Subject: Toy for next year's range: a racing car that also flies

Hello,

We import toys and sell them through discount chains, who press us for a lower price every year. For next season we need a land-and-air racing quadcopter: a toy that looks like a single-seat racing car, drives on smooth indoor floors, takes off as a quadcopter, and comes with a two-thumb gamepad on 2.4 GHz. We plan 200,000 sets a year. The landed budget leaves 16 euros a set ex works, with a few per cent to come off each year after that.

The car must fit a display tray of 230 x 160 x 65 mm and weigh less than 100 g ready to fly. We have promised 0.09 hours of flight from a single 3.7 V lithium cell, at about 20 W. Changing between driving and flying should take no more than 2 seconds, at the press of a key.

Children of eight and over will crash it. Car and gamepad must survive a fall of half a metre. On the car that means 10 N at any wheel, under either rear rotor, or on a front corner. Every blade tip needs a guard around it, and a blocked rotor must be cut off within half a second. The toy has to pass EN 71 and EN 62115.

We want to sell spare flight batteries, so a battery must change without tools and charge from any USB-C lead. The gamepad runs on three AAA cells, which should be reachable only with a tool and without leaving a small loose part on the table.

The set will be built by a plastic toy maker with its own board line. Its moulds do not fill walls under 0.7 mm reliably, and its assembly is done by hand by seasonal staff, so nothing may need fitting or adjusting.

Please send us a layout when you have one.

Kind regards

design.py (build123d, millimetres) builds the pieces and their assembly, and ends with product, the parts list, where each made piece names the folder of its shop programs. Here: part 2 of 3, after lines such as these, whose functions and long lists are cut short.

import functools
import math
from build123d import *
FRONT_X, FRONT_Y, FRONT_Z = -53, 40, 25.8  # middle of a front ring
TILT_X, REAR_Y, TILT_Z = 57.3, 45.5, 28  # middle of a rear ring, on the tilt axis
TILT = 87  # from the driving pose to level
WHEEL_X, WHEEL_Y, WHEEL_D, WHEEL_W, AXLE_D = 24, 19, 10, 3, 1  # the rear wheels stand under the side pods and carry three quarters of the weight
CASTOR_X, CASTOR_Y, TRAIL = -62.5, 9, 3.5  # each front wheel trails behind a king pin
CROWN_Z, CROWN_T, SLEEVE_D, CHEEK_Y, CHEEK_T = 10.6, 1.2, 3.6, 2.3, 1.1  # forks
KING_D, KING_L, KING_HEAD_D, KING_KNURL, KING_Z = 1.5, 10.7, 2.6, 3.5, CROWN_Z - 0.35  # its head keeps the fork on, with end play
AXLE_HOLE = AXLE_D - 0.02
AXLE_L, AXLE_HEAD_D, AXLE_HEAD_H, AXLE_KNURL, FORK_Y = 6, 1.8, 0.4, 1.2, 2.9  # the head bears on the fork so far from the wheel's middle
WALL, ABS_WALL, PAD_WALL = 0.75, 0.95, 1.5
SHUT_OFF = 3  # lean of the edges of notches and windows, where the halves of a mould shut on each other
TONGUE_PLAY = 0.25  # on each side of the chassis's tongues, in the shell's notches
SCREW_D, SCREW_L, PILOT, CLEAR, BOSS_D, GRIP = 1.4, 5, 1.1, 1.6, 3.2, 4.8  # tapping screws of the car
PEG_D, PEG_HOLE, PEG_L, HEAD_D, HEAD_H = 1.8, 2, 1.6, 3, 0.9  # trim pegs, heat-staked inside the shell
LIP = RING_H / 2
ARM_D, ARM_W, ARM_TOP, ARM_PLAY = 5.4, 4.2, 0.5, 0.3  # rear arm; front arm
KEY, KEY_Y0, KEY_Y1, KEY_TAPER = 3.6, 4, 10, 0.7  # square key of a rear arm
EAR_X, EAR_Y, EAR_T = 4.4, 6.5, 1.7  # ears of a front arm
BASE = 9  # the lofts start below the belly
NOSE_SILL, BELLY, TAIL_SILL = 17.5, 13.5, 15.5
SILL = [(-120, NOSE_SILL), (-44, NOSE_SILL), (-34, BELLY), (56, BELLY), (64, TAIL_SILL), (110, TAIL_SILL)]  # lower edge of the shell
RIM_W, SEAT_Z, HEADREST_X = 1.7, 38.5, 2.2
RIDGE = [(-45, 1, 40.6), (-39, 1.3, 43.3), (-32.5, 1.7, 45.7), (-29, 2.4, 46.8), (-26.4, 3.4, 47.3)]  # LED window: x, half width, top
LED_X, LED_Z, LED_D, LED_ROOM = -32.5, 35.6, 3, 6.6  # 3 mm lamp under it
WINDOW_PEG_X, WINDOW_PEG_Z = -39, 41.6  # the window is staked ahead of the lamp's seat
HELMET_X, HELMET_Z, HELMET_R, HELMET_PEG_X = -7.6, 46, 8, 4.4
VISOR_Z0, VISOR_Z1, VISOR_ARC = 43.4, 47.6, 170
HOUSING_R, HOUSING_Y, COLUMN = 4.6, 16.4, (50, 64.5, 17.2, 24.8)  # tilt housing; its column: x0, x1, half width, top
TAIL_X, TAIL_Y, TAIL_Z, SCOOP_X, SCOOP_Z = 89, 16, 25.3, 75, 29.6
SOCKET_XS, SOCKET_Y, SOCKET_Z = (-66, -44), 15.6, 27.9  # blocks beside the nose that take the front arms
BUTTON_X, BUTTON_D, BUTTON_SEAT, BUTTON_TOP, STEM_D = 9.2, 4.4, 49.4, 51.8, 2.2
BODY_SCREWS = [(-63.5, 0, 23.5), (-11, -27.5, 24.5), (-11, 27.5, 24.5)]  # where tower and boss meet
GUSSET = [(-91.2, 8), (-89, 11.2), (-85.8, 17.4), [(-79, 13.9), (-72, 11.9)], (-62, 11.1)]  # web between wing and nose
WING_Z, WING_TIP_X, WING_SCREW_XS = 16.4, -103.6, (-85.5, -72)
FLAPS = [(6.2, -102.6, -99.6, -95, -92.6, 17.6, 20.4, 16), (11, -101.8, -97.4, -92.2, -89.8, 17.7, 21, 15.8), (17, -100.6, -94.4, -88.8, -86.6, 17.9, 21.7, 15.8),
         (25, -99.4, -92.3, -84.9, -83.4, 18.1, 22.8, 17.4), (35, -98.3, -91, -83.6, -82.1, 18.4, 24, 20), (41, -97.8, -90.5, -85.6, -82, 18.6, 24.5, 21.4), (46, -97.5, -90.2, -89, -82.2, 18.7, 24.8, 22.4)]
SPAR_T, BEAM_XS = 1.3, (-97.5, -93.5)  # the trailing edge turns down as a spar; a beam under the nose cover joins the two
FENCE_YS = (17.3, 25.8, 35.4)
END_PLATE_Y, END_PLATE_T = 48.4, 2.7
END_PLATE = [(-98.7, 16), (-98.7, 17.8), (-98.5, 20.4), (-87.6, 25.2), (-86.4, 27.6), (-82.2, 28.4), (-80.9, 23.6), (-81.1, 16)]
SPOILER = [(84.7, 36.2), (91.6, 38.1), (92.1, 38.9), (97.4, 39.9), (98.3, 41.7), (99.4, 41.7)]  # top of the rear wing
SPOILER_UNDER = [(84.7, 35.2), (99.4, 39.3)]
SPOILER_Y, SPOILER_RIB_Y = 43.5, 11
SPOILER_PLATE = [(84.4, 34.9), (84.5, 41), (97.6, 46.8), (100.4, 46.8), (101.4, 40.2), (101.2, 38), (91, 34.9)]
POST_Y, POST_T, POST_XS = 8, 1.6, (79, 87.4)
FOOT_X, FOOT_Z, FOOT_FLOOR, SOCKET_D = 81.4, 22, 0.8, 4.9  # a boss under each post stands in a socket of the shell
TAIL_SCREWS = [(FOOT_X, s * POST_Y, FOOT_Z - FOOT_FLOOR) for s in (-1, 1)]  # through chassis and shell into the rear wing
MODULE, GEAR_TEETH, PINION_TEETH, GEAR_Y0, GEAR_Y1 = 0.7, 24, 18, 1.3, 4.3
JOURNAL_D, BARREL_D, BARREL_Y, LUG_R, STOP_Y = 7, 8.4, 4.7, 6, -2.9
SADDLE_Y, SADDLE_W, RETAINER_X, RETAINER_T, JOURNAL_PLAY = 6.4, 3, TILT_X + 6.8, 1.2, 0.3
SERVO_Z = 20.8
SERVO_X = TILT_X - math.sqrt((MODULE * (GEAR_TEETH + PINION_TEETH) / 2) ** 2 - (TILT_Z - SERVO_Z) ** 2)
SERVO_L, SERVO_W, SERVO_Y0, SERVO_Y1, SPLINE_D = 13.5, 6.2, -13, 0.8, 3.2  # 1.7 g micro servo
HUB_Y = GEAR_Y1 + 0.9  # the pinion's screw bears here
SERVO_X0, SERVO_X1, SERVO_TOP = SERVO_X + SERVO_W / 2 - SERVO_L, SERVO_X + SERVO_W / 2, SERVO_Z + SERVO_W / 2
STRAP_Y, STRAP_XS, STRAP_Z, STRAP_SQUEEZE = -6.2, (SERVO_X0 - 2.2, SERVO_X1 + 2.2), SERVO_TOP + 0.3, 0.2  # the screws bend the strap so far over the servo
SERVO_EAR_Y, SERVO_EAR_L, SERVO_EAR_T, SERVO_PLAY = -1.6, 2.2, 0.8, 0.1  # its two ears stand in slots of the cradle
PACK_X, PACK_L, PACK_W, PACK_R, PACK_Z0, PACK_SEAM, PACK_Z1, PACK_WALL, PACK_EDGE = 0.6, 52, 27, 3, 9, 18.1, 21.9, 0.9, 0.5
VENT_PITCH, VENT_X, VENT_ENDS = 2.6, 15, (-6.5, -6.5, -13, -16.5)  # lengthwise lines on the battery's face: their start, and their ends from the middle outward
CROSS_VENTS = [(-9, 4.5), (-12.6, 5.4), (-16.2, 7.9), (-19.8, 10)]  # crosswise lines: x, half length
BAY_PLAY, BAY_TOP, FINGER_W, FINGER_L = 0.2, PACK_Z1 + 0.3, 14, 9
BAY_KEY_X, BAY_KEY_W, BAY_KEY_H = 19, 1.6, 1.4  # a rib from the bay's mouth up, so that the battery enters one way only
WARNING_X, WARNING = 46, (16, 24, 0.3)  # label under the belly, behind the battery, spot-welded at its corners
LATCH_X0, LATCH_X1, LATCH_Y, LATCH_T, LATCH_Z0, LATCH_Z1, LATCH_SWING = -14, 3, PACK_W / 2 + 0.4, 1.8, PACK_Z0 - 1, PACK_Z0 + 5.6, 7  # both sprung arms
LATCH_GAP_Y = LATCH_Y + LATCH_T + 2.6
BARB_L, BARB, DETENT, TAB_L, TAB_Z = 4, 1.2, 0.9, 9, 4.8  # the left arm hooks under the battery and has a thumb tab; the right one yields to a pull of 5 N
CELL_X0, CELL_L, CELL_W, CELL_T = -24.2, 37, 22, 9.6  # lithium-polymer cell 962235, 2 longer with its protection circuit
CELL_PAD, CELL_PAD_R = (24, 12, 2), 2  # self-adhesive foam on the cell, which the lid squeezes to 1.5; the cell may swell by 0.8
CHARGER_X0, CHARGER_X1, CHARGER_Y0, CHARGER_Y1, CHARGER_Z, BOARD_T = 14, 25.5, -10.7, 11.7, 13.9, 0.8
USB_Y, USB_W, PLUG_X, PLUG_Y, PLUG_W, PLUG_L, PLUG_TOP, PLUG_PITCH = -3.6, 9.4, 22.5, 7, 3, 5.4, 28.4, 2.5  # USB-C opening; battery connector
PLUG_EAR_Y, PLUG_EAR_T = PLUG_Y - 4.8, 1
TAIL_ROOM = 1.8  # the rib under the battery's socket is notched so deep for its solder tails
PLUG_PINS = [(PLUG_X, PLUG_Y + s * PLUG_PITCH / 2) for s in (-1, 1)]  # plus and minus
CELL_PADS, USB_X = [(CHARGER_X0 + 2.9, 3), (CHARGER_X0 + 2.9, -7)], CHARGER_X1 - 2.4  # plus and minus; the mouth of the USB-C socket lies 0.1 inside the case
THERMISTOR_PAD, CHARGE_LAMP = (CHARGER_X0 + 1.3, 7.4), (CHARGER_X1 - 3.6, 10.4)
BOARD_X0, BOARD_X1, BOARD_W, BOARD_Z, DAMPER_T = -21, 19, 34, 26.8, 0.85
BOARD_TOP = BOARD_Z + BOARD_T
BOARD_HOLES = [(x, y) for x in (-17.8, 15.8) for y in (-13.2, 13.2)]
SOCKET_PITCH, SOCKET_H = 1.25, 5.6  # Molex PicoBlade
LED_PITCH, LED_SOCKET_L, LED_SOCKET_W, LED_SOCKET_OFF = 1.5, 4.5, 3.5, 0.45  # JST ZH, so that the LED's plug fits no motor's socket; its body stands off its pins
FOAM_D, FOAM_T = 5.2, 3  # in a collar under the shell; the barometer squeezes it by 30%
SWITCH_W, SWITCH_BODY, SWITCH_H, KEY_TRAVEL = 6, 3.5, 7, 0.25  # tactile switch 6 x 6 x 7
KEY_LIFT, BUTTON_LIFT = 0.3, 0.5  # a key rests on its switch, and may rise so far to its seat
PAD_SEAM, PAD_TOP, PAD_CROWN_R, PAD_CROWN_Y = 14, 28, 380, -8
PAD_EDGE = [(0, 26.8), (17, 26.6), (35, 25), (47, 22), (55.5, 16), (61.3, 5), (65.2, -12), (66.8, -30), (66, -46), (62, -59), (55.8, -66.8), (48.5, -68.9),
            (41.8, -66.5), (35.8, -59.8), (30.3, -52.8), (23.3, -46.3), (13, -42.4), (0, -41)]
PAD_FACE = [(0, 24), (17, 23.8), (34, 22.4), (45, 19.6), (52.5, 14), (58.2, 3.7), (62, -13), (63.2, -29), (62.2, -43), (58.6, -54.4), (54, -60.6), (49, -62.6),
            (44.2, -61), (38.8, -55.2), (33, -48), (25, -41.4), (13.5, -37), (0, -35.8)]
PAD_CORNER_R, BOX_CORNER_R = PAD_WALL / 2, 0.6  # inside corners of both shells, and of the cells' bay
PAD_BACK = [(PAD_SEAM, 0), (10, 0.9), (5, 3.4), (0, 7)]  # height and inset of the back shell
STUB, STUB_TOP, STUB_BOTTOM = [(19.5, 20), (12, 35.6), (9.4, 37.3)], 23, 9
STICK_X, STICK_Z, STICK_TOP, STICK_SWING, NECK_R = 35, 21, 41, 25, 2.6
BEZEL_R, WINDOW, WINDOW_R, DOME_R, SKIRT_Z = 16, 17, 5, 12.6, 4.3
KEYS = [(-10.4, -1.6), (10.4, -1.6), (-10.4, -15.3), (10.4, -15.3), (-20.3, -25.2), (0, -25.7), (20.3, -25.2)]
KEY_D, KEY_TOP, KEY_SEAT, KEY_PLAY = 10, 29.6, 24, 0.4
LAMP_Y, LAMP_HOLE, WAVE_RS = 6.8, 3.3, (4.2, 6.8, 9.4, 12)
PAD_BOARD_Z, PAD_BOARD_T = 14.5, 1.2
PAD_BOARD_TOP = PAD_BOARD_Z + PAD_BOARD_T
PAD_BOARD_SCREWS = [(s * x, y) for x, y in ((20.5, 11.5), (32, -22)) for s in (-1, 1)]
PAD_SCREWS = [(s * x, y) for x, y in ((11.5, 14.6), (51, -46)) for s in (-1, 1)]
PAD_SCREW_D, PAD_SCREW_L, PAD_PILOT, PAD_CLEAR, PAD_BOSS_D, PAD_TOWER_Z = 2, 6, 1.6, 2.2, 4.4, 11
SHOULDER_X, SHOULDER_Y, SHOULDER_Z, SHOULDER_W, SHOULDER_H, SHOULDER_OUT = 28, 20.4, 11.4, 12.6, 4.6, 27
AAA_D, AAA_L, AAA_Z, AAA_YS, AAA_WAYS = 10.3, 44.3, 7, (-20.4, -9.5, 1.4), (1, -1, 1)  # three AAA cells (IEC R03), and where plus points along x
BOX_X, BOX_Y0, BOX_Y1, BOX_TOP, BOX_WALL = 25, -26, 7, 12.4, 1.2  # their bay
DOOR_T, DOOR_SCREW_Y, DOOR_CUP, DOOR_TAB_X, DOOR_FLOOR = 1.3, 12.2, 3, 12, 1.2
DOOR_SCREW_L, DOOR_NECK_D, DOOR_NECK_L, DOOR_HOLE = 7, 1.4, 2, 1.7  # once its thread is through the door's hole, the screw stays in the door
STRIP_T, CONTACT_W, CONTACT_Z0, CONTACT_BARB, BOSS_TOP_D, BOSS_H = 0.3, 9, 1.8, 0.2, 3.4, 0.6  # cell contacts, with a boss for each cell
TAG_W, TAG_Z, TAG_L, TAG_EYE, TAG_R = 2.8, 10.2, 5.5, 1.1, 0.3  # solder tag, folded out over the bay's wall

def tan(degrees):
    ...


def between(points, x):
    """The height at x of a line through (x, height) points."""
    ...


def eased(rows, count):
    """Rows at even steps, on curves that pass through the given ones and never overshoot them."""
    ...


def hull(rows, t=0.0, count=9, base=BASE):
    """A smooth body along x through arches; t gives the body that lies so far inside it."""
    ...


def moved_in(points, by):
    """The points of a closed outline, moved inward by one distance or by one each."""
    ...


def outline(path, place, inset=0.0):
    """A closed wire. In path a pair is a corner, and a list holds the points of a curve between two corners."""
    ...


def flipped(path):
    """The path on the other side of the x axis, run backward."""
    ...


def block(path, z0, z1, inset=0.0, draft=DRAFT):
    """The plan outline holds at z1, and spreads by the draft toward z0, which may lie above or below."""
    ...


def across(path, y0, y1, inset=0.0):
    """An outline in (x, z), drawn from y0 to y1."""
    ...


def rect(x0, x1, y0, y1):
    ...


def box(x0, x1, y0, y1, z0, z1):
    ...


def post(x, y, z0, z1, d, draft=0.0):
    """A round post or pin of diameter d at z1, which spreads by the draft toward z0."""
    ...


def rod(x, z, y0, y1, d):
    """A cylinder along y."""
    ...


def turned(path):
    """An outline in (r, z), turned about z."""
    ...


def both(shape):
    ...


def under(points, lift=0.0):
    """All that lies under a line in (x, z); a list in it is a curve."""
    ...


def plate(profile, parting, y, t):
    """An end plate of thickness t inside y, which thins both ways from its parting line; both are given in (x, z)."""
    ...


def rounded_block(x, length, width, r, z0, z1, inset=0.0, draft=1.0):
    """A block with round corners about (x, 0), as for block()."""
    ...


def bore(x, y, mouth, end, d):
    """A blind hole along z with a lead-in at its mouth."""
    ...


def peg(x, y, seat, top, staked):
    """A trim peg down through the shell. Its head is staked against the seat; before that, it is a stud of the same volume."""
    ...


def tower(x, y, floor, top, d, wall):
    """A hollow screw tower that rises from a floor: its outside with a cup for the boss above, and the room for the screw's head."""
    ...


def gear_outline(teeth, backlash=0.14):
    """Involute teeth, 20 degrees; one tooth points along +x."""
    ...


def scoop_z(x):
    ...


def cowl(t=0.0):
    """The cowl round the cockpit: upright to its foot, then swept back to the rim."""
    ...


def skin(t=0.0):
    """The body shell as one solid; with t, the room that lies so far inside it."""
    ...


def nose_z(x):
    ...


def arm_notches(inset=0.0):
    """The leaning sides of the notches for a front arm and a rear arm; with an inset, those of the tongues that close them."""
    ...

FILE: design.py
def make_helmet(staked=True):
    inner = HELMET_R - ABS_WALL
    with BuildPart() as part:
        with BuildSketch(Plane.XZ):
            with BuildLine():
                Polyline((inner - 0.1, HELMET_Z), (inner, SEAT_Z), (HELMET_R - 0.02, SEAT_Z), (HELMET_R + 0.05, VISOR_Z0), (HELMET_R, HELMET_Z))
                RadiusArc((HELMET_R, HELMET_Z), (0, HELMET_Z + HELMET_R), -HELMET_R)
                Line((0, HELMET_Z + HELMET_R), (0, HELMET_Z + inner - 0.1))
                RadiusArc((0, HELMET_Z + inner - 0.1), (inner - 0.1, HELMET_Z), inner - 0.1)
            make_face()
        revolve(axis=Axis.Z)
        with BuildSketch(Plane.XZ.rotated((0, 0, 180 - VISOR_ARC / 2))):  # visor
            Polygon((inner + 0.4, VISOR_Z0), (HELMET_R + 0.65, VISOR_Z0), (HELMET_R + 0.55, VISOR_Z1 - 0.8), (HELMET_R + 0.2, VISOR_Z1), (inner + 0.4, VISOR_Z1), align=None)
        revolve(axis=Axis.Z, revolution_arc=VISOR_ARC)
        dome = turned([(0, 30), (7.5, 30), (7.5, HELMET_Z), [(6.5, HELMET_Z + 3.75), (3.75, HELMET_Z + 6.5)], (0, HELMET_Z + 7.5)])
        add([peg(s * HELMET_PEG_X, 0, SEAT_Z - PEG_L, HELMET_Z + HELMET_R, staked) & dome for s in (-1, 1)])
    return part.part


def make_led_window(staked=True):
    """The ridge on the cowl; a staked peg holds it, and a plain pin leads the light up."""
    with BuildPart() as part:
        add(hull([(x, w, z, 0.1, 0.5, 0.5, 2) for x, w, z in RIDGE], 0, 8, 38.6))
        add(cowl(-0.04), mode=Mode.SUBTRACT)
        add([peg(WINDOW_PEG_X, 0, WINDOW_PEG_Z - PEG_L, WINDOW_PEG_Z + 1.2, staked), post(LED_X, 0, 44.9, LED_Z + LED_ROOM, PEG_D, 0.5)])
    return part.part


def make_power_button():
    foot, r, collar = BOARD_TOP + SWITCH_H, BUTTON_D / 2, BUTTON_SEAT - BUTTON_LIFT
    with BuildPart() as part:
        with BuildSketch(Plane.XZ):
            Polygon((0, foot), (STEM_D / 2 - 0.1, foot), (STEM_D / 2 + 0.1, collar - 1), (r + 0.6, collar - 1), (r + 0.6, collar), (r, collar), (r - 0.04, BUTTON_TOP - 0.3),
                    (r - 0.3, BUTTON_TOP), (1.4, BUTTON_TOP), (1.3, BUTTON_TOP - 0.25), (0, BUTTON_TOP - 0.25), align=None)
        revolve(axis=Axis.Z)
    return part.part


# ---------------------------------------------------------------- Wings
def flap_section(y, x0, x1, x2, x3, z0, z3, foot):
    """Top of the front wing at y: main plane and two flaps."""
    rise = z3 - z0
    step = z0 + (rise - 1.1) * (0.15 + 0.85 * (x2 - x1) / (x3 - x1))
    return [(x0, z0), (x1 - 0.35, z0 + 0.1 * rise), (x1, z0 + 0.1 * rise + 0.85), (x2 - 0.3, step + 0.5), (x2, step + 1.1), (x3, z3 + 0.1)]


def flap_underside(y, x0, x1, x2, x3, z0, z3, foot):
    """From the leading edge to the spar, and round its foot."""
    knee, lean = (x1, z0 + 0.1 * (z3 - z0) - 0.75), (z3 - foot) * tan(1)
    top = between([knee, (x3, z3 - 1.25)], x3 - SPAR_T)
    return [(x0, z0 - 1), knee, (x3 - SPAR_T, top), (x3 - SPAR_T + lean, foot), (x3 + lean, foot)]


def flap_parting(row):
    """The parting line of the front wing in a row: it drops inside the spar, and runs on past both edges."""
    lead, knee, (x, top), (_, foot), (end, _) = flap_underside(*row)
    line = [(u, z + 0.35) for u, z in (lead, knee, (x + 0.55, top + 0.2), (x + 0.85, foot))]
    return [(lead[0] - 3, line[0][1]), *line, (end + 3, line[-1][1])]


def wing_root_plan():
    """The plate that closes the nose from below; its front edges lie in the spars."""
    side = [(-102.5, 6.6), (-92, 7.9), (-90.1, 11.2), (-86.8, 17.4), *GUSSET[2:4], (SOCKET_XS[0] - 0.5, 11.4)]
    return side + flipped(side) + [[(WING_TIP_X + 0.3, -3.4), (WING_TIP_X, 0), (WING_TIP_X + 0.3, 3.4)]]


def make_front_wing():
    rows = eased(FLAPS, 10)
    with BuildPart() as part:
        half = Solid.make_loft([outline(flap_section(*r) + flap_underside(*r)[::-1], lambda x, z: (x, r[0], z)) for r in rows])
        fences = []
        for y in FENCE_YS:
            x0, x1, z0 = (between([(r[0], r[i]) for r in rows], y) for i in (1, 2, 5))
            fences.append(across([(x0 + 2, z0 - 0.3), (x0 + 2.2, z0 + 0.5), (x1 + 0.2, z0 + 1.35), (x1 + 0.2, z0)], y - 0.45, y + 0.45))
        root = across([(-101, WING_Z), (-101, 17), (-98.4, 17.4), (-91.6, 19.8), (-91.5, WING_Z)], FLAPS[0][0] + 0.2, 8.6)
        for shape in (half, plate(END_PLATE, flap_parting(FLAPS[-1]), END_PLATE_Y, END_PLATE_T), root, *fences):
            add(both(shape))
        add(block(wing_root_plan(), WING_Z, NOSE_SILL, draft=0))
        nose = [(-103, 2), [(-102.1, 4.5), (-100, 6.6), (-96, 7.5)], (-91.6, 8), (-91.3, 8.4), (-80, 9)]
        add([block(nose + flipped(nose), 23, NOSE_SILL, draft=1), *(post(x, 0, 15, 19, CLEAR) for x in WING_SCREW_XS)], mode=Mode.SUBTRACT)
        add(block(rect(*BEAM_XS, -8, 8), WING_Z + 0.5, 21, draft=1) & under([(x, nose_z(x)) for x in (-100, -93)], -0.3))
    return part.part


def spoiler_parting():
    return [(x, between(SPOILER_UNDER, x) + 0.4) for x in (82, 104)]


def post_split():
    """Foot and head of a leaning line in (x, z): ahead of it a post of the rear wing thins upward, behind it downward."""
    x, top = SPOILER_UNDER[0][0] - 1.3, SPOILER_UNDER[0][1]
    return [(x, scoop_z(x)), (x + (top - scoop_z(x)) * tan(SHUT_OFF), top)]


def make_rear_wing():
    (x0, x1), (lead, _) = POST_XS, SPOILER_UNDER
    with BuildPart() as part:
        with BuildSketch(Plane.XZ):
            Polygon(*SPOILER_UNDER, *SPOILER[::-1], align=None)
        extrude(amount=SPOILER_Y - 1, both=True)
        add([block([(83.4, -6.6), (85.6, -4.4), (85.6, 4.4), (83.4, 6.6)], 30, 45, draft=0), box(96, 101, -6.4, 6.4, 40.5, 45)], mode=Mode.SUBTRACT)
        add(both(plate(SPOILER_PLATE, spoiler_parting(), SPOILER_Y, END_PLATE_T)))
        add(both(across([(85.1, 35.9), (85.2, 37.1), (92.2, 39.1), (92.2, 37.8)], SPOILER_RIB_Y - 0.5, SPOILER_RIB_Y + 0.5)))
        blade = across([(x0, scoop_z(x0)), (lead[0] - 1.2, lead[1] + 0.1), (lead[0] + 0.2, lead[1] + 0.5), (90, 37.1), (x1, scoop_z(x1))], POST_Y - 2, POST_Y + 2)
        plan, split = rect(70, 95, POST_Y - POST_T / 2, POST_Y + POST_T / 2), [p[::-1] for p in post_split()]
        ahead = across([(60, 20), *((between(split, z), z) for z in (20, 40)), (60, 40)], 0, 2 * POST_Y)
        add(both(blade & ((block(plan, 26, 36, draft=0.6) & ahead) + (block(plan, 38, 26, draft=0.6) - ahead))))
        add([post(x, y, SCOOP_Z, FOOT_Z, BOSS_D, 0.7) & under([(v, scoop_z(v)) for v in POST_XS]) for x, y, _ in TAIL_SCREWS])
        add([bore(x, y, FOOT_Z, FOOT_Z + GRIP - FOOT_FLOOR, PILOT) for x, y, _ in TAIL_SCREWS], mode=Mode.SUBTRACT)
    return part.part


# ---------------------------------------------------------------- Chassis, wheels and tilt drive
def sill_z(x):
    return between(SILL, x)


def bay(t, z0=BASE):
    """The battery bay; t grows it."""
    return rounded_block(PACK_X, PACK_L, PACK_W, PACK_R, z0, BAY_TOP + t, -BAY_PLAY - t)


def latch_gaps():
    """Where the bay's side walls give way to the latch and the detent."""
    foot = LATCH_Z0 + 0.3
    return both(block(rect(LATCH_X0, LATCH_X1 + 1, PACK_W / 2 - 1.6, LATCH_GAP_Y), PACK_Z1 + 2, foot, (BELLY - WALL - foot) * tan(SHUT_OFF), SHUT_OFF))


def along(path, x0, x1):
    """An outline in (y, z), drawn from x0 to x1, whose ends lean in below the barbs."""
    return Solid.extrude(Face(outline(path, lambda y, z: (x0 - 1, y, z))), (x1 - x0 + 2, 0, 0)) & block(rect(x0, x1, -30, 30), TAB_Z - 1, LATCH_Z1, draft=-0.7)


def latch_arms():
    """Left, the latch: a square barb and a thumb tab. Right, the detent: a barb that slopes at 45 degrees."""
    inner, outer, x0, x1 = LATCH_Y + 0.2, LATCH_Y + LATCH_T - 0.2, LATCH_X1 - BARB_L, LATCH_X1 - 0.05
    arm = block(rect(LATCH_X0 - 3, LATCH_X1, LATCH_Y, LATCH_Y + LATCH_T), LATCH_Z0, LATCH_Z1, 0.03, 0.6)
    tip, foot = PACK_W / 2 - BARB, LATCH_Z0 - 2.2
    hook = along([(inner, PACK_Z0), (tip, PACK_Z0), (tip, LATCH_Z0 + 0.1), (inner, foot), (outer, foot), (outer, PACK_Z0)], x0, x1)
    tab = along([(inner, LATCH_Z0 + 0.2), (inner + 0.3, TAB_Z + 0.4), (inner + 0.7, TAB_Z), (outer, TAB_Z), (outer + 0.1, LATCH_Z0 + 0.2)], x1 - TAB_L, x1 - 0.05)
    tip, slope = PACK_W / 2 - DETENT, PACK_Z0 + (2 - math.sqrt(2)) * PACK_EDGE - PACK_W / 2 + (PACK_SEAM - PACK_Z0) * tan(1)
    nose = along([(inner, inner + slope), (tip, tip + slope), (tip, LATCH_Z0 + 0.1), (inner, foot + 0.4), (outer - 0.3, foot + 0.4), (outer, LATCH_Z0 + 0.2), (outer, inner + slope)], x0, x1)
    return [(arm + [hook, tab]).mirror(Plane.XZ), arm + nose]


def finger_gaps(t=0.0):
    """A hollow at each end of the battery for finger and thumb; t grows them."""
    side = [(-2, BASE), (-2, PACK_SEAM + t), (3 + 0.4 * t, PACK_SEAM + t), (FINGER_L + 1.5 * t, BELLY - WALL), (FINGER_L + 1.5 * t + 4, BASE)]
    width = block(rect(-60, 60, -FINGER_W / 2, FINGER_W / 2), BASE - 1, PACK_SEAM + 1, -t, 1)
    return [across([(PACK_X + s * (PACK_L / 2 + x), z) for x, z in side], -20, 20) & width for s in (-1, 1)]


def bay_key(z0, z1, t=0.0, draft=0.55):
    """The bay's rib, as it is at z1; t grows it into the battery's groove."""
    return block(rect(BAY_KEY_X - BAY_KEY_W / 2, BAY_KEY_X + BAY_KEY_W / 2, -PACK_W / 2 - 0.6, BAY_KEY_H - PACK_W / 2), z0, z1, -t, draft)


def towers():
    return [tower(x, y, sill_z(x) - 0.3, z, d + 0.4, WALL) for screws, d in ((BODY_SCREWS, BOSS_D), (TAIL_SCREWS, SOCKET_D)) for x, y, z in screws]


def axle_hole(x, y):
    return rod(x, WHEEL_D / 2, y - FORK_Y - 0.5, y + FORK_Y + 0.5, AXLE_HOLE)


def cheeks(x, y, top, x0, x1):
    """The two cheeks of a wheel's fork, which reach from x0 to x1 at their top."""
    z = WHEEL_D / 2
    side = across([(x0, top), (x - 2, z - 0.2), [(x - 1.3, z - 1.5), (x, z - 2), (x + 1.3, z - 1.5)], (x + 2, z - 0.2), (x1, top)], y - 5, y + 5)
    return [side & block(rect(x - 8, x + 8, v - CHEEK_T / 2, v + CHEEK_T / 2), top, 2, draft=0.55) for v in (y - CHEEK_Y, y + CHEEK_Y)]

def make_chassis():
    ceiling, ear_z, king_top = BAY_TOP + WALL, FRONT_Z - LIP, KING_Z + KING_L
    rib = lambda x0, x1, y, z, w=1.0: block(rect(x0, x1, y - w / 2, y + w / 2), BELLY - 0.3, z, draft=0.6) - under(SILL, -0.3)
    bar = lambda x, half, z: block(rect(x - 0.5, x + 0.5, -half, half), BELLY - 0.3, z, draft=0.6) - under(SILL, -0.3)
    stand = lambda x, y, z, d=BOSS_D - 0.2: post(x, y, BELLY - 0.3, z, d, 0.6) - under(SILL, -0.3)
    with BuildPart() as part:
        add(skin() & (under(SILL) - under(SILL, -WALL) - box(-120, SOCKET_XS[0] - 0.25, -30, 30, 0, 30)))
        # Battery bay with finger hollows, key, latch and detent, four board bosses, and the collar and boss of the connector
        add([bay(WALL, BELLY - 0.3), *(gap - under(SILL, -0.3) for gap in finger_gaps(WALL)), bar(WHEEL_X - 1, WHEEL_Y + 6.5, BELLY + 4)])
        add(both(rib(LATCH_X0 - 2.4, WHEEL_X - 1, LATCH_GAP_Y + 0.8, BELLY + 3.8)) + [bar(LATCH_X0 - 2, LATCH_GAP_Y + 1, BELLY + 4)])  # bridge the gaps in the bay's walls
        add([stand(x, y, BOARD_Z - DAMPER_T) for x, y in BOARD_HOLES])
        add(block(rect(PLUG_X - PLUG_W / 2 - 0.9, PLUG_X + PLUG_W / 2 + 0.9, PLUG_Y - PLUG_L / 2 - 0.9, PLUG_Y + PLUG_L / 2 + 0.9), ceiling - 0.3, ceiling + 2))
        add(post(PLUG_X, PLUG_EAR_Y, ceiling - 0.3, PLUG_TOP - PLUG_EAR_T, BOSS_D - 0.2, 0.6))
        add([bay(0), *latch_gaps(), rounded_block(PACK_X - 1.5, 30, 19, 3, 19, 24, draft=0)], mode=Mode.SUBTRACT)
        add(box(PLUG_X - PLUG_W / 2 - 0.1, PLUG_X + PLUG_W / 2 + 0.1, PLUG_Y - PLUG_L / 2 - 0.1, PLUG_Y + PLUG_L / 2 + 0.1, 19, 26), mode=Mode.SUBTRACT)
        add([*latch_arms(), bay_key(BAY_TOP + 0.3, BELLY - WALL)])
        # Seats of the front arms, and tongues that close the shell's notches
        front, rear = arm_notches(TONGUE_PLAY)
        add(both(front & rib(FRONT_X - ARM_W, FRONT_X + ARM_W, 12.5, ear_z)) + both(rear & rib(TILT_X - ARM_D, TILT_X + ARM_D, HOUSING_Y - 0.1, TILT_Z - 1.6, 1.4)))
        for s in (-1, 1):
            add([stand(FRONT_X + s * EAR_X, s * EAR_Y, ear_z), stand(FRONT_X - s * EAR_X, s * EAR_Y, ear_z)])
            add(turned([(0, 0), (PEG_D / 2, 0), (PEG_D / 2, EAR_T), (PEG_D / 2 - 0.25, EAR_T + 0.4), (0, EAR_T + 0.4)]).translate((FRONT_X - s * EAR_X, s * EAR_Y, ear_z)))
            add([rib(TILT_X - 5.3, RETAINER_X, s * SADDLE_Y, TILT_Z, 1.5), stand(RETAINER_X, s * SADDLE_Y, TILT_Z)])
            add([rib(CASTOR_X, PACK_X - PACK_L / 2 - 0.4, s * EAR_Y, ear_z - 0.6), rib(PACK_X + PACK_L / 2 + 0.7, RETAINER_X, s * 9.6, BELLY + 4)])
            add(rib(RETAINER_X, FOOT_X - 2.4, s * SADDLE_Y, TILT_Z - 4.6, 1.4) & under([(RETAINER_X, TILT_Z - 4.6), (FOOT_X, FOOT_Z - 1.2)]))  # ties the saddle to the tail's tower
        add([bar(CASTOR_X, CASTOR_Y, king_top - 0.4), *both(stand(CASTOR_X, CASTOR_Y, king_top + WALL, KING_D + 2.8))])  # bosses of the king pins
        add(bar(LED_X, EAR_Y, ear_z - 0.6))
        add(rib(LED_X - 1.6, LED_X + 1.6, 0, LED_Z - 0.2))  # between its legs, this keeps the LED in its seat
        # Stops of the tilt, and the servo's cradle
        add([rib(TILT_X - LUG_R + 0.1, RETAINER_X, STOP_Y, TILT_Z - 8.2, 2.2), rib(TILT_X - LUG_R + 0.1, TILT_X + LUG_R - 0.1, STOP_Y, TILT_Z, 2.2), rib(STRAP_XS[1], TILT_X, -SADDLE_Y, SERVO_TOP - 0.1, 1.5)])
        add([bar(RETAINER_X, SADDLE_Y, TILT_Z - 8.2), bar(TILT_X - 4.6, 9.6, BELLY + 4)])
        slot = [SERVO_EAR_Y + s * (SERVO_EAR_T / 2 + SERVO_PLAY) for s in (-1, 1)]
        add([rib(SERVO_X0 - 1.1, SERVO_X1 + 1.1, SERVO_Y0 + 1.6, SERVO_Z), rib(*STRAP_XS, slot[1] + 0.5, SERVO_Z), *(stand(x, STRAP_Y, STRAP_Z) for x in STRAP_XS)])
        add([rib(x - 0.5, x + 0.5, (STRAP_Y + slot[0]) / 2, SERVO_Z, slot[0] - STRAP_Y) for x in (STRAP_XS[0] + 0.5, STRAP_XS[1] - 0.5)])
        add(block(rect(STRAP_XS[0] - 0.2, STRAP_XS[1] + 0.2, *slot), SERVO_Z + 0.1, SERVO_Z - 0.5, draft=30), mode=Mode.SUBTRACT)  # lead-in of the ears' slots
        add(box(SERVO_X0 - 0.05, SERVO_X1 + 0.05, SERVO_Y0 - 1, SERVO_Y1 + 1, SERVO_TOP - SERVO_W, SERVO_TOP), mode=Mode.SUBTRACT)
        add([rod(TILT_X, TILT_Z, -12, 12, JOURNAL_D + JOURNAL_PLAY), rod(TILT_X, TILT_Z, -BARREL_Y, BARREL_Y, BARREL_D + 0.5), rod(TILT_X, TILT_Z, -20, 20, ARM_D + ARM_PLAY)], mode=Mode.SUBTRACT)
        # A fork for each rear wheel
        for y in (-WHEEL_Y, WHEEL_Y):
            add(cheeks(WHEEL_X, y, BELLY - 0.5, WHEEL_X - 4, WHEEL_X + 4))
            add(axle_hole(WHEEL_X, y), mode=Mode.SUBTRACT)
        add([*finger_gaps(), *both(bore(CASTOR_X, CASTOR_Y, NOSE_SILL - WALL, king_top, KING_D - 0.04))], mode=Mode.SUBTRACT)
        add([outside for outside, _ in towers()])
        add([room for _, room in towers()] + [post(x, y, z - 2, z + 1, CLEAR) for x, y, z in BODY_SCREWS + TAIL_SCREWS], mode=Mode.SUBTRACT)
        screws = [*((x, STRAP_Y, STRAP_Z) for x in STRAP_XS), *((RETAINER_X, s * SADDLE_Y, TILT_Z) for s in (-1, 1)),
                  *((FRONT_X + s * EAR_X, s * EAR_Y, ear_z) for s in (-1, 1)), (PLUG_X, PLUG_EAR_Y, PLUG_TOP - PLUG_EAR_T)]
        add([bore(x, y, z, z - GRIP + 0.25, PILOT) for x, y, z in screws] + [bore(x, y, BOARD_Z - DAMPER_T, BAY_TOP, PILOT) for x, y in BOARD_HOLES], mode=Mode.SUBTRACT)
    return part.part


def make_castor_fork():
    """About its king pin, with the floor at z = 0. The sleeve's narrow end carries the chassis."""
    top, deck, r = NOSE_SILL - WALL, CROWN_Z + CROWN_T, SLEEVE_D / 2
    with BuildPart() as part:
        with BuildSketch(Plane.XY.offset(CROWN_Z)):
            with Locations((TRAIL / 2 + 0.2, 0)):
                RectangleRounded(TRAIL + 5.4, 2 * CHEEK_Y + CHEEK_T + 0.3, 0.6)
        extrude(amount=CROWN_T)
        with BuildSketch(Plane.XZ):
            Polygon((0, deck), (r + 0.1, deck), (r, top - 0.5), (r - 0.5, top), (0, top), align=None)
        revolve(axis=Axis.Z)
        add(cheeks(TRAIL, 0, CROWN_Z + 0.2, -1.8, TRAIL + 2.3))
        add(across([(1, deck - 0.2), (1, top - 1), (r, top - 1), (TRAIL + 2.3, deck - 0.2)], -1, 1) & block(rect(0, 9, -0.5, 0.5), CROWN_Z, top, draft=0.6))
        add([bore(0, 0, CROWN_Z, top + 1, KING_D + 0.2), axle_hole(TRAIL, 0)], mode=Mode.SUBTRACT)
    return part.part


def make_wheel():
    r, w, hole = WHEEL_D / 2, WHEEL_W / 2, AXLE_D / 2 + 0.1
    half = [(hole, w - 0.2), (hole + 0.2, w), (1.5, w), (1.7, 0.5), (r - 1.2, 0.5), (r - 1.1, w - 0.1), (r - 0.4, w - 0.1), (r, w - 0.6)]
    with BuildPart() as part:
        with BuildSketch(Plane.XZ):
            Polygon(*[(x, -z) for x, z in half], *half[::-1], align=None)
        revolve(axis=Axis.Z)
    return part.part


def mesh_angle():
    """The direction from the tilt axis to the servo, in the (x, z) plane."""
    return math.degrees(math.atan2(SERVO_Z - TILT_Z, SERVO_X - TILT_X))


def make_tilt_shaft():
    """Along z, which points to the car's left; x points to the tail. Square sockets for both rear arms, a gear and a stop lug."""
    lug = [(0, 0)] + [(2 * LUG_R * math.cos(a), 2 * LUG_R * math.sin(a)) for a in (math.radians(TILT), math.radians(135), math.pi)]
    with BuildPart() as part:
        with BuildSketch(Plane.XZ):
            half = [(BARREL_D / 2 - 0.05, BARREL_Y), (JOURNAL_D / 2, BARREL_Y), (JOURNAL_D / 2, SADDLE_Y + 1.3), (JOURNAL_D / 2 - 0.1, KEY_Y1), (0, KEY_Y1)]
            Polygon(*[(r, -z) for r, z in half[::-1]], (BARREL_D / 2 + 0.05, -GEAR_Y0), *half, align=None)
        revolve(axis=Axis.Z)
        with BuildSketch(Plane.XY.offset(-GEAR_Y1)):
            add(gear_outline(GEAR_TEETH).rotate(Axis.Z, mesh_angle()))
        extrude(amount=GEAR_Y1 - GEAR_Y0)
        add(turned([(BARREL_D / 2, -GEAR_Y1), (BARREL_D / 2 + 0.1, -GEAR_Y0 - 1.3), (6.2, -GEAR_Y0 - 1.3), (6.3, -GEAR_Y1)]), mode=Mode.SUBTRACT)
        add(post(0, 0, -GEAR_Y0, 1.1 - STOP_Y, 2 * LUG_R, 0.7) & block(lug, -GEAR_Y0, 5, draft=0))
        for end in (-KEY_Y1, KEY_Y1):
            with BuildSketch(Plane((0, 0, end), x_dir=(math.sin(math.radians(TILT)), math.cos(math.radians(TILT)), 0), z_dir=(0, 0, -end))):
                Rectangle(KEY, KEY)
            extrude(amount=KEY_Y1, taper=KEY_TAPER, mode=Mode.SUBTRACT)
        for face in (part.faces().sort_by(Axis.Z)[k] for k in (0, -1)):
            chamfer(face.inner_wires()[0].edges(), 0.25)
    return part.part


def flatted(d, z0, z1):
    """The servo's output with its flat."""
    return post(0, 0, z0, z1, d) & box(-d, d / 2 - 0.3, -d, d, z0, z1)


def make_tilt_pinion():
    with BuildPart() as part:
        with BuildSketch(Plane.XY.offset(-GEAR_Y1)):
            add(gear_outline(PINION_TEETH).rotate(Axis.Z, mesh_angle() + 180 + 180 / PINION_TEETH))
        extrude(amount=GEAR_Y1 - GEAR_Y0)
        add(turned([(2.7, -GEAR_Y1), (2.8, -GEAR_Y0 - 1.3), (4.3, -GEAR_Y0 - 1.3), (4.4, -GEAR_Y1)]), mode=Mode.SUBTRACT)
        add(post(0, 0, -HUB_Y, -GEAR_Y1, 5.4))
        add([flatted(SPLINE_D + 0.04, -GEAR_Y1, -GEAR_Y0), post(0, 0, -HUB_Y, 0, CLEAR), turned([(0, -GEAR_Y0), (SPLINE_D / 2 + 0.25, -GEAR_Y0), (0, -GEAR_Y0 - SPLINE_D / 2 - 0.25)])], mode=Mode.SUBTRACT)
    return part.part


def make_tilt_retainer():
    """About the tilt axis."""
    r, screw = (JOURNAL_D + JOURNAL_PLAY) / 2, RETAINER_X - TILT_X
    with BuildPart() as part:
        with BuildSketch(Plane.XZ):
            Circle(r + RETAINER_T)
            Polygon((-r - 1.6, 0), (screw + 2.1, 0), (screw + 2.1, RETAINER_T), (-r - 1.6, RETAINER_T), align=None)
            Circle(r, mode=Mode.SUBTRACT)
            Rectangle(30, 10, align=(Align.CENTER, Align.MAX), mode=Mode.SUBTRACT)
        extrude(amount=SADDLE_W / 2, both=True)
        with Locations((screw, 0)):
            Hole(CLEAR / 2)
    return part.part


def make_servo_strap():
    """A springy strap; the pad under its middle presses the servo into its cradle."""
    span = STRAP_XS[1] - STRAP_XS[0]
    with BuildPart() as part:
        with BuildSketch():
            SlotCenterToCenter(span, 4)
            with GridLocations(span, 0, 2, 1):
                Circle(CLEAR / 2, mode=Mode.SUBTRACT)
        extrude(amount=RETAINER_T)
        with BuildSketch():
            SlotOverall(4.4, 3)
        extrude(amount=SERVO_TOP - STRAP_SQUEEZE - STRAP_Z)
    return part.part


def make_servo():
    """About its output, placed like the pinion."""
    with BuildPart() as part:
        add(box(SERVO_X0 - SERVO_X, SERVO_W / 2, -SERVO_W / 2, SERVO_W / 2, -SERVO_Y1, -SERVO_Y0))
        add(box(SERVO_X0 - SERVO_X - SERVO_EAR_L, SERVO_W / 2 + SERVO_EAR_L, -SERVO_W / 2, SERVO_W / 2, -SERVO_EAR_Y - SERVO_EAR_T / 2, -SERVO_EAR_Y + SERVO_EAR_T / 2))
        add([post(0, 0, -2, 2, SPLINE_D + 0.06), post(0, 0, 1, 2, 4.4)], mode=Mode.SUBTRACT)
    return part.part


def make_servo_output():
    with BuildPart() as part:
        add([flatted(SPLINE_D, -GEAR_Y1, -GEAR_Y0), post(0, 0, -GEAR_Y0, 1.9, SPLINE_D), post(0, 0, 1.05, 1.95, 4.2)])
        add(post(0, 0, -GEAR_Y1, 0.6, PILOT), mode=Mode.SUBTRACT)
    return part.part


# ---------------------------------------------------------------- Battery and boards of the car
def pack(z, inset=0.0):
    """The battery case from its seam to z."""
    return rounded_block(PACK_X, PACK_L, PACK_W, PACK_R, PACK_SEAM, z, inset + abs(z - PACK_SEAM) * tan(1))


def key_groove(mouth, end, t=0.0):
    """The groove for the bay's rib, which widens toward its mouth; t grows it."""
    return bay_key(mouth, end, BAY_PLAY + t)


def usb_notch():
    return block(rect(CHARGER_X1 - 0.5, CHARGER_X1 + 4, USB_Y - USB_W / 2, USB_Y + USB_W / 2), PACK_SEAM + 1, CHARGER_Z + BOARD_T - 0.2, draft=SHUT_OFF)


def make_battery_base():
    floor, lines = PACK_Z0 + PACK_WALL, [(s * (k + 0.5) * VENT_PITCH, end) for k, end in enumerate(VENT_ENDS) for s in (-1, 1)]
    with BuildPart() as part:
        add(pack(PACK_Z0))
        fillet(part.faces().sort_by(Axis.Z)[0].edges(), PACK_EDGE)
        add([pack(floor, PACK_WALL) - key_groove(floor - 1, PACK_SEAM + 1, 0.8), key_groove(PACK_SEAM + 1, floor)], mode=Mode.SUBTRACT)
        ribs = ((CHARGER_X0 - 0.5, CHARGER_Z + 1.6), (CHARGER_X0 + 0.2, CHARGER_Z), (USB_X - 0.6, CHARGER_Z))  # the first takes the push of the USB plug
        add([block(rect(x - 0.4, x + 0.4, -PACK_W / 2 + 0.6, PACK_W / 2 - 0.6), floor, z, draft=0.7) for x, z in ribs])
        tails = block(rect(PLUG_X - PLUG_W / 2, PLUG_X + PLUG_W / 2, PLUG_Y - PLUG_L / 2, PLUG_Y + PLUG_L / 2), CHARGER_Z + 1, CHARGER_Z - TAIL_ROOM, draft=1)
        add([usb_notch(), tails], mode=Mode.SUBTRACT)
        with BuildSketch(Plane.XY.offset(PACK_Z0)):  # a field of shallow lines
            for y, end in lines:
                with Locations(((VENT_X + end) / 2, y)):
                    SlotOverall(VENT_X - end, 0.6)
            for x, half in CROSS_VENTS:
                with Locations((x, 0)):
                    SlotOverall(2 * half, 0.6, rotation=90)
        extrude(amount=0.15, mode=Mode.SUBTRACT)
        with BuildSketch(Plane.XY.offset(PACK_Z0)):  # and slots between them
            with Locations(*((VENT_X - 5.4 - 6.2 * i, VENT_PITCH * j) for i in range(3) for j in range(-4, 5))):
                SlotOverall(4, 1)
            with Locations(*((x + 1.6, 5 * (j - (n - 1) / 2)) for (x, _), n in zip(CROSS_VENTS[1:], (2, 2, 4)) for j in range(n))):
                SlotOverall(3.4, 1, rotation=90)
        extrude(amount=PACK_WALL + 0.05, mode=Mode.SUBTRACT)
    return part.part


def make_battery_lid():
    roof = PACK_Z1 - PACK_WALL
    with BuildPart() as part:
        add(pack(PACK_Z1))
        fillet(part.faces().sort_by(Axis.Z)[-1].edges(), PACK_EDGE)
        add([pack(roof, PACK_WALL) - key_groove(PACK_Z1, PACK_SEAM - 1, PACK_WALL), key_groove(PACK_Z1 + 1, PACK_SEAM - 1)], mode=Mode.SUBTRACT)
        add([post(CHARGER_X0 + 1.4, y, roof + 0.2, CHARGER_Z + BOARD_T, 1.6, 0.7) for y in (CHARGER_Y0 + 1.2, CHARGER_Y1 - 1.2)])  # hold the charger down
        for x in (-16, -4):  # tongues that locate it in the base
            inner = PACK_W / 2 - PACK_WALL
            add(both(box(x - 3, x + 3, inner - 0.9, inner - 0.1, PACK_SEAM - 0.8, PACK_SEAM) + block(rect(x - 3, x + 3, inner - 0.9, inner + 0.3), roof + 0.2, PACK_SEAM, draft=0.7)))
        add(box(PLUG_X - PLUG_W / 2 - 0.2, PLUG_X + PLUG_W / 2 + 0.2, PLUG_Y - PLUG_L / 2 - 0.2, PLUG_Y + PLUG_L / 2 + 0.2, roof - 1, PACK_Z1 + 1), mode=Mode.SUBTRACT)
        add(post(*CHARGE_LAMP, roof - 1, PACK_Z1 + 1, 1.4), mode=Mode.SUBTRACT)
    return part.part


def make_cell():
    with BuildPart() as part:
        Box(CELL_L, CELL_W, CELL_T, align=(Align.MIN, Align.CENTER, Align.MIN))
        fillet(part.edges().filter_by(Axis.X), 1.5)
    return part.part


def make_cell_pad():
    length, width, thickness = CELL_PAD
    with BuildPart() as part:
        with BuildSketch():
            RectangleRounded(length, width, CELL_PAD_R)
        extrude(amount=thickness)
    return part.part


def make_warning_label():
    length, width, thickness = WARNING
    with BuildPart() as part:
        with BuildSketch():
            RectangleRounded(length, width, 1.5)
        extrude(amount=thickness)
    return part.part


def board(shape, holes, thickness):
    """A bare board, from its outline and its holes (x, y, diameter)."""
    with BuildPart() as part:
        with BuildSketch() as sketch:
            Polygon(*shape, align=None)
            fillet(sketch.vertices(), 1.5)
            for x, y, d in holes:
                with Locations((x, y)):
                    Circle(d / 2, mode=Mode.SUBTRACT)
        extrude(amount=thickness, dir=(0, 0, 1))
    return part.part


def make_charger_board():
    return board(rect(CHARGER_X0, CHARGER_X1, CHARGER_Y0, CHARGER_Y1), [], BOARD_T)


def make_flight_board():
    return board(rect(BOARD_X0, BOARD_X1, -BOARD_W / 2, BOARD_W / 2), [(x, y, CLEAR) for x, y in BOARD_HOLES], BOARD_T)


def blades(z0, z1):
    return [post(0, y - PLUG_Y, z0, z1, 1) for _, y in PLUG_PINS]


def make_battery_socket():
    height = PACK_Z1 - 0.3 - CHARGER_Z - BOARD_T
    with BuildPart() as part:
        Box(PLUG_W, PLUG_L, height, align=(Align.CENTER, Align.CENTER, Align.MIN))
        add(blades(1, height), mode=Mode.SUBTRACT)
    return part.part


def make_battery_plug():
    """Its underside is level with the bay's ceiling; its ear is screwed to the chassis."""
    top, ear = PLUG_TOP - BAY_TOP, PLUG_EAR_Y - PLUG_Y
    with BuildPart() as part:
        Box(PLUG_W, PLUG_L, top, align=(Align.CENTER, Align.CENTER, Align.MIN))
        add([*blades(-4.6, 0), box(-PLUG_W / 2, PLUG_W / 2, ear - 1.6, 0, top - PLUG_EAR_T, top)])
        add(post(0, ear, 0, top, CLEAR), mode=Mode.SUBTRACT)
    return part.part


def lead_socket(poles):
    """A keyed 1.25 mm socket with its plug in it."""
    length = SOCKET_PITCH * (poles - 1) + 3
    with BuildPart() as part:
        Box(3.2, length, 4.2, align=(Align.CENTER, Align.CENTER, Align.MIN))
        Box(2.4, length - 0.8, SOCKET_H, align=(Align.CENTER, Align.CENTER, Align.MIN))
    return part.part


def socket_pins(at, poles=2, pitch=SOCKET_PITCH):
    """Where a socket's pins lie. Pin 1 is on the -y side of every socket: plus of a motor, the lamp or the cells, ground of the servo."""
    return [(at[0], at[1] + (k - (poles - 1) / 2) * pitch) for k in range(poles)]


def make_lead_socket():
    return lead_socket(2)


def make_servo_socket():
    return lead_socket(3)


def make_led_socket():
    """A keyed 1.5 mm socket with its plug in it, about the middle between its pins."""
    with BuildPart() as part:
        with Locations((LED_SOCKET_OFF, 0)):
            Box(LED_SOCKET_W, LED_SOCKET_L, 4.5, align=(Align.CENTER, Align.CENTER, Align.MIN))
        Box(2, LED_SOCKET_L - 0.8, SOCKET_H, align=(Align.CENTER, Align.CENTER, Align.MIN))
    return part.part


def make_barometer_foam():
    with BuildPart() as part:
        with BuildSketch():
            Circle(FOAM_D / 2)
        extrude(amount=FOAM_T)
    return part.part


def make_damping_ring():
    with BuildPart() as part:
        Torus(1.25, 0.5)
    return part.part


def make_switch():
    with BuildPart() as part:
        Box(SWITCH_W, SWITCH_W, SWITCH_BODY, align=(Align.CENTER, Align.CENTER, Align.MIN))
        add([post(0, 0, 1.5, SWITCH_BODY, 3.56), post(0, 0, 1.5, 2.5 + KEY_TRAVEL, 4.6)], mode=Mode.SUBTRACT)
    return part.part


def plunger(top):
    with BuildPart() as part:
        add([post(0, 0, 1.5 + KEY_TRAVEL, top, 3.5), post(0, 0, 1.5 + KEY_TRAVEL, 2.5 + KEY_TRAVEL, 4.5)])
    return part.part


def make_switch_plunger():
    return plunger(SWITCH_H)


def make_shoulder_switch():
    """The same switch with a bracket that reaches the board."""
    with BuildPart() as part:
        add([make_switch(), box(-3.6, 3.6, SHOULDER_Z - PAD_BOARD_Z, 0.4 - SWITCH_W / 2, 0, SWITCH_BODY)])
    return part.part


def make_shoulder_plunger():
    return plunger(5)


def lamp(legs):
    """A 3 mm LED; its flange stands on z = 0."""
    with BuildPart() as part:
        add(turned([(0, 0), (1.9, 0), (1.9, 1), (LED_D / 2, 1), (LED_D / 2, 3.66), [(1.06, 4.72)], (0, 5.16)]))
        add([box(x - 0.25, x + 0.25, -0.25, 0.25, -legs, 0) for x in (-1.27, 1.27)])
    return part.part


def make_led():
    return lamp(4)


def pin_profile(d, length, head_d):
    r, head = d / 2, head_d / 2
    return [(0, -length), (r - 0.15, -length), (r, 0.3 - length), (r, 0), (head, 0), (head, AXLE_HEAD_H - 0.15), (head - 0.15, AXLE_HEAD_H), (0, AXLE_HEAD_H)]


def headed_pin(d, length, head_d):
    with BuildPart() as part:
        with BuildSketch(Plane.XZ):
            Polygon(*pin_profile(d, length, head_d), align=None)
        revolve(axis=Axis.Z)
    return part.part


def make_axle():
    """A knurl under the head bites into the outer cheek of its fork."""
    return headed_pin(AXLE_D, AXLE_L, AXLE_HEAD_D)


def make_king_pin():
    """A knurl at the tip bites into the chassis; the fork turns on the plain shank."""
    return headed_pin(KING_D, KING_L, KING_HEAD_D)


def tapping_screw(d, length, neck=None):
    """neck: diameter and length of a plain shank under the head."""
    shank = [(d / 2, -neck[1] - 0.3), (neck[0] / 2, -neck[1]), (neck[0] / 2, 0)] if neck else [(d / 2, 0)]
    with BuildPart() as part:
        with BuildSketch(Plane.XZ):
            Polygon((0, -length), (0.1 * d, -length), (d / 2, 0.8 * d - length), *shank, (0.95 * d, 0), (0.95 * d, 0.48 * d), (0.66 * d, 0.83 * d), (0, 0.83 * d), align=None)
        revolve(axis=Axis.Z)
        with Locations((0, 0, 0.83 * d)), PolarLocations(0, 2, angular_range=180):
            Box(d, 0.22 * d, 0.9 * d, mode=Mode.SUBTRACT)
    return part.part


def make_screw():
    return tapping_screw(SCREW_D, SCREW_L)


# ---------------------------------------------------------------- Gamepad
def whole(half):
    """Both sides of an outline that is given for x >= 0."""
    return half + [(-x, y) for x, y in half[::-1] if x]


def crown_z(x, y):
    return PAD_TOP - PAD_CROWN_R + math.sqrt(PAD_CROWN_R ** 2 - x * x - (y - PAD_CROWN_Y) ** 2)


def loop(points):
    return Edge.make_spline(points, periodic=True, parameters=pad_steps())


def pad_steps():
    points, run = whole(PAD_EDGE), [0]
    for p, q in zip(points, points[1:] + points[:1]):
        run.append(run[-1] + math.dist(p, q))
    return run


def crown(t=0.0, floor=0.0):
    """The ball cap that the gamepad's face lies on."""
    r, z = PAD_CROWN_R - t, PAD_TOP - PAD_CROWN_R
    ball = Solid.make_sphere(r, Plane((0, PAD_CROWN_Y, z), x_dir=(0, 1, 0), z_dir=(1, 0, 0)), angle1=-20, angle2=20, angle3=180)
    return ball & box(-80, 80, -80, 45, floor, 40)


def stub(z0, z1, t):
    """The aerial stub from the seam z0 to its flat z1, with a bevel."""
    way, plan = math.copysign(1, z1 - z0), whole(STUB)
    levels = [(z0 - way * t, t), (z1 - way * (2.6 + 0.4 * t), t + 0.5), (z1 - way * t, 2.7 + 0.5 * t)]
    return Solid.make_loft([outline([(x, y if y > 30 else y - inset) for x, y in plan], lambda x, y: (x, y, z), inset) for z, inset in levels], ruled=True)


@functools.cache
def pad_front_skin(t=0.0):
    """The front shell as one solid; with t, the room that lies so far inside it."""
    edge, face = whole(PAD_EDGE), whole(PAD_FACE)
    rises = [crown_z(*q) - PAD_SEAM for q in face]
    shift = [t * math.hypot(1, math.dist(p, q) / h) for p, q, h in zip(edge, face, rises)]
    lines = [(Vector(*p, PAD_SEAM), Vector(*q, PAD_SEAM + h)) for p, q, h in zip(moved_in(edge, shift), moved_in(face, shift), rises)]
    flank = Face.make_surface_from_curves(*(loop([a + (b - a) * f for a, b in lines]) for f in (-0.35, 1.08 - 0.06 * t)))
    parts = crown(t, PAD_SEAM - t).split(flank, Keep.ALL)
    with BuildPart() as body:
        add(min(parts, key=lambda s: s.bounding_box().size.X))
        add(stub(PAD_SEAM, STUB_TOP, t))
        if t:
            bezel = [(0, 22), (BEZEL_R - 1.2 * t, 22), (BEZEL_R - 1.3 * t, 27.6 - t), (13.3 - 0.3 * t, 29.4 - 1.15 * t), (8, 32.9 - 1.15 * t), (0, 32.9 - 1.15 * t)]
        else:
            bezel = [(0, 22), (BEZEL_R + 0.1, 22), (BEZEL_R, 27.4), (14.2, 29.3), (13.7, 29.3), (13.4, 29), (13, 29.5), [(10.8, 31.3)], (8, 32.7), (0, 32.7)]
        with Locations((-STICK_X, 0), (STICK_X, 0)):
            add(turned(bezel))
    return body.part


@functools.cache
def pad_back_skin(t=0.0):
    levels = [(z + t * (0.9 * (z == 0) + (z == PAD_SEAM)), inset + t * (1.15 if 0 < z < 10 else 1 if z else 0.6)) for z, inset in PAD_BACK]
    with BuildPart() as body:
        add(Solid.make_loft([Wire([loop([(x, y, z) for x, y in moved_in(whole(PAD_EDGE), inset)])]) for z, inset in levels]))
        add(stub(PAD_SEAM, STUB_BOTTOM, t))
        if t:
            add(box(-90, 90, -90, 90, 0, t), mode=Mode.SUBTRACT)  # the floor
        else:
            flank = body.faces().sort_by(SortBy.AREA)[-3:].sort_by(Axis.Z)[1]
            fillet([edge for edge in flank.edges() if not edge.is_closed and STUB_BOTTOM - 0.1 < edge.center().Z < PAD_SEAM - 0.1], PAD_CORNER_R)  # the root of the stub
    return body.part


def pad_room(room):
    """The room in a shell, rounded along its one long closed edge, where the wall meets the face or the floor."""
    return room.fillet(PAD_CORNER_R, [max((edge for edge in room.edges() if edge.is_closed), key=lambda edge: edge.length)])


def make_pad_front():
    with BuildPart() as part:
        add(pad_front_skin() - pad_room(pad_front_skin(PAD_WALL)))
        inside = lambda x, y: crown_z(x, y) - PAD_WALL / 2
        add([post(x, y, inside(x, y), KEY_SEAT, KEY_D + KEY_PLAY + 2.1, 0.7) for x, y in KEYS] + [post(0, LAMP_Y, inside(0, LAMP_Y), KEY_SEAT, LAMP_HOLE + 2.2, 0.7)])
        screws = [(x, y, PAD_BOARD_TOP) for x, y in PAD_BOARD_SCREWS] + [(x, y, PAD_TOWER_Z) for x, y in PAD_SCREWS]
        add([post(x, y, inside(x, y), z, PAD_BOSS_D - 0.3, 0.55) for x, y, z in screws])
        add([bore(x, y, z, z + PAD_SCREW_L - 0.5, PAD_PILOT) for x, y, z in screws], mode=Mode.SUBTRACT)
        add([post(x, y, KEY_SEAT - 1, KEY_TOP, KEY_D + KEY_PLAY - 0.08, 0.7) for x, y in KEYS] + [post(0, LAMP_Y, KEY_SEAT - 1, KEY_TOP, LAMP_HOLE, 0.7)], mode=Mode.SUBTRACT)
        with BuildSketch(Plane.XY.offset(27.5)):  # windows of the sticks
            with GridLocations(2 * STICK_X, 0, 2, 1):
                RectangleRounded(WINDOW, WINDOW, WINDOW_R)
        extrude(amount=8, mode=Mode.SUBTRACT)
        for r in WAVE_RS:  # waves over the lamp
            wave = Solid.revolve(Face(outline([(r - 0.55, 0), (r + 0.55, 0), (r + 0.8, 2), (r - 0.8, 2)], lambda u, z: (u, 0, z))), 76, Axis.Z)
            add(wave.rotate(Axis.Z, 52).translate((0, LAMP_Y, crown_z(0, LAMP_Y + r) - 0.35)), mode=Mode.SUBTRACT)
    return part.part

def cell_bay(t, z0=-1.0):
    """The bay of the three cells; t grows it."""
    room = block(rect(-BOX_X, BOX_X, BOX_Y0, BOX_Y1), z0, BOX_TOP + t, -t, 0.6)
    return room.fillet(BOX_CORNER_R + t, room.faces().sort_by(Axis.Z)[-1].edges().filter_by(Axis.X))


def door_seat(t, z0=-1.0):
    """The recess of the door and of its screw's cup; t grows it."""
    seat = block(rect(-BOX_X - BOX_WALL, BOX_X + BOX_WALL, BOX_Y0 + t, BOX_Y1 + BOX_WALL), z0, DOOR_T + t, -t, 0.6)
    return [seat, post(0, DOOR_SCREW_Y, z0, DOOR_CUP + t, 7 + 2 * t, 1), box(-3 - t, 3 + t, BOX_Y1, DOOR_SCREW_Y, z0, DOOR_T + t)]


def door_windows():
    return [box(x - 3.2, x + 3.2, BOX_Y0 - BOX_WALL - 0.2, BOX_Y0 + 1, -1, 2.9) for x in (-DOOR_TAB_X, DOOR_TAB_X)]


def shoulder_notches():
    return [block(rect(x - SHOULDER_W / 2 - 0.1, x + SHOULDER_W / 2 + 0.1, SHOULDER_Y, 32), PAD_SEAM + 1, SHOULDER_Z - SHOULDER_H / 2 - 0.15, draft=SHUT_OFF) for x in (-SHOULDER_X, SHOULDER_X)]


def pad_towers():
    return [tower(x, y, 0.5, PAD_TOWER_Z, PAD_BOSS_D + 0.3, BOX_WALL) for x, y in PAD_SCREWS]


def contact_places():
    """Side of the bay, middle and number of cells of each contact: two links, then plus and minus."""
    a, b, c = AAA_YS
    return [(-1, (a + b) / 2, 2), (1, (b + c) / 2, 2), (1, a, 1), (-1, c, 1)]


def contact_half(cells):
    return ((cells - 1) * (AAA_YS[1] - AAA_YS[0]) + CONTACT_W) / 2


def tag_notches():
    """Each end contact's tag rises through the bay's roof here, and is folded out over the wall."""
    return [block(rect(side * (BOX_X - 1), side * (BOX_X + 3), y - TAG_W / 2 - 0.3, y + TAG_W / 2 + 0.3), PAD_SEAM + 1, TAG_Z, draft=1) for side, y, _ in contact_places()[2:]]


def door_bore_end():
    return DOOR_CUP - DOOR_FLOOR + DOOR_SCREW_L + 0.7
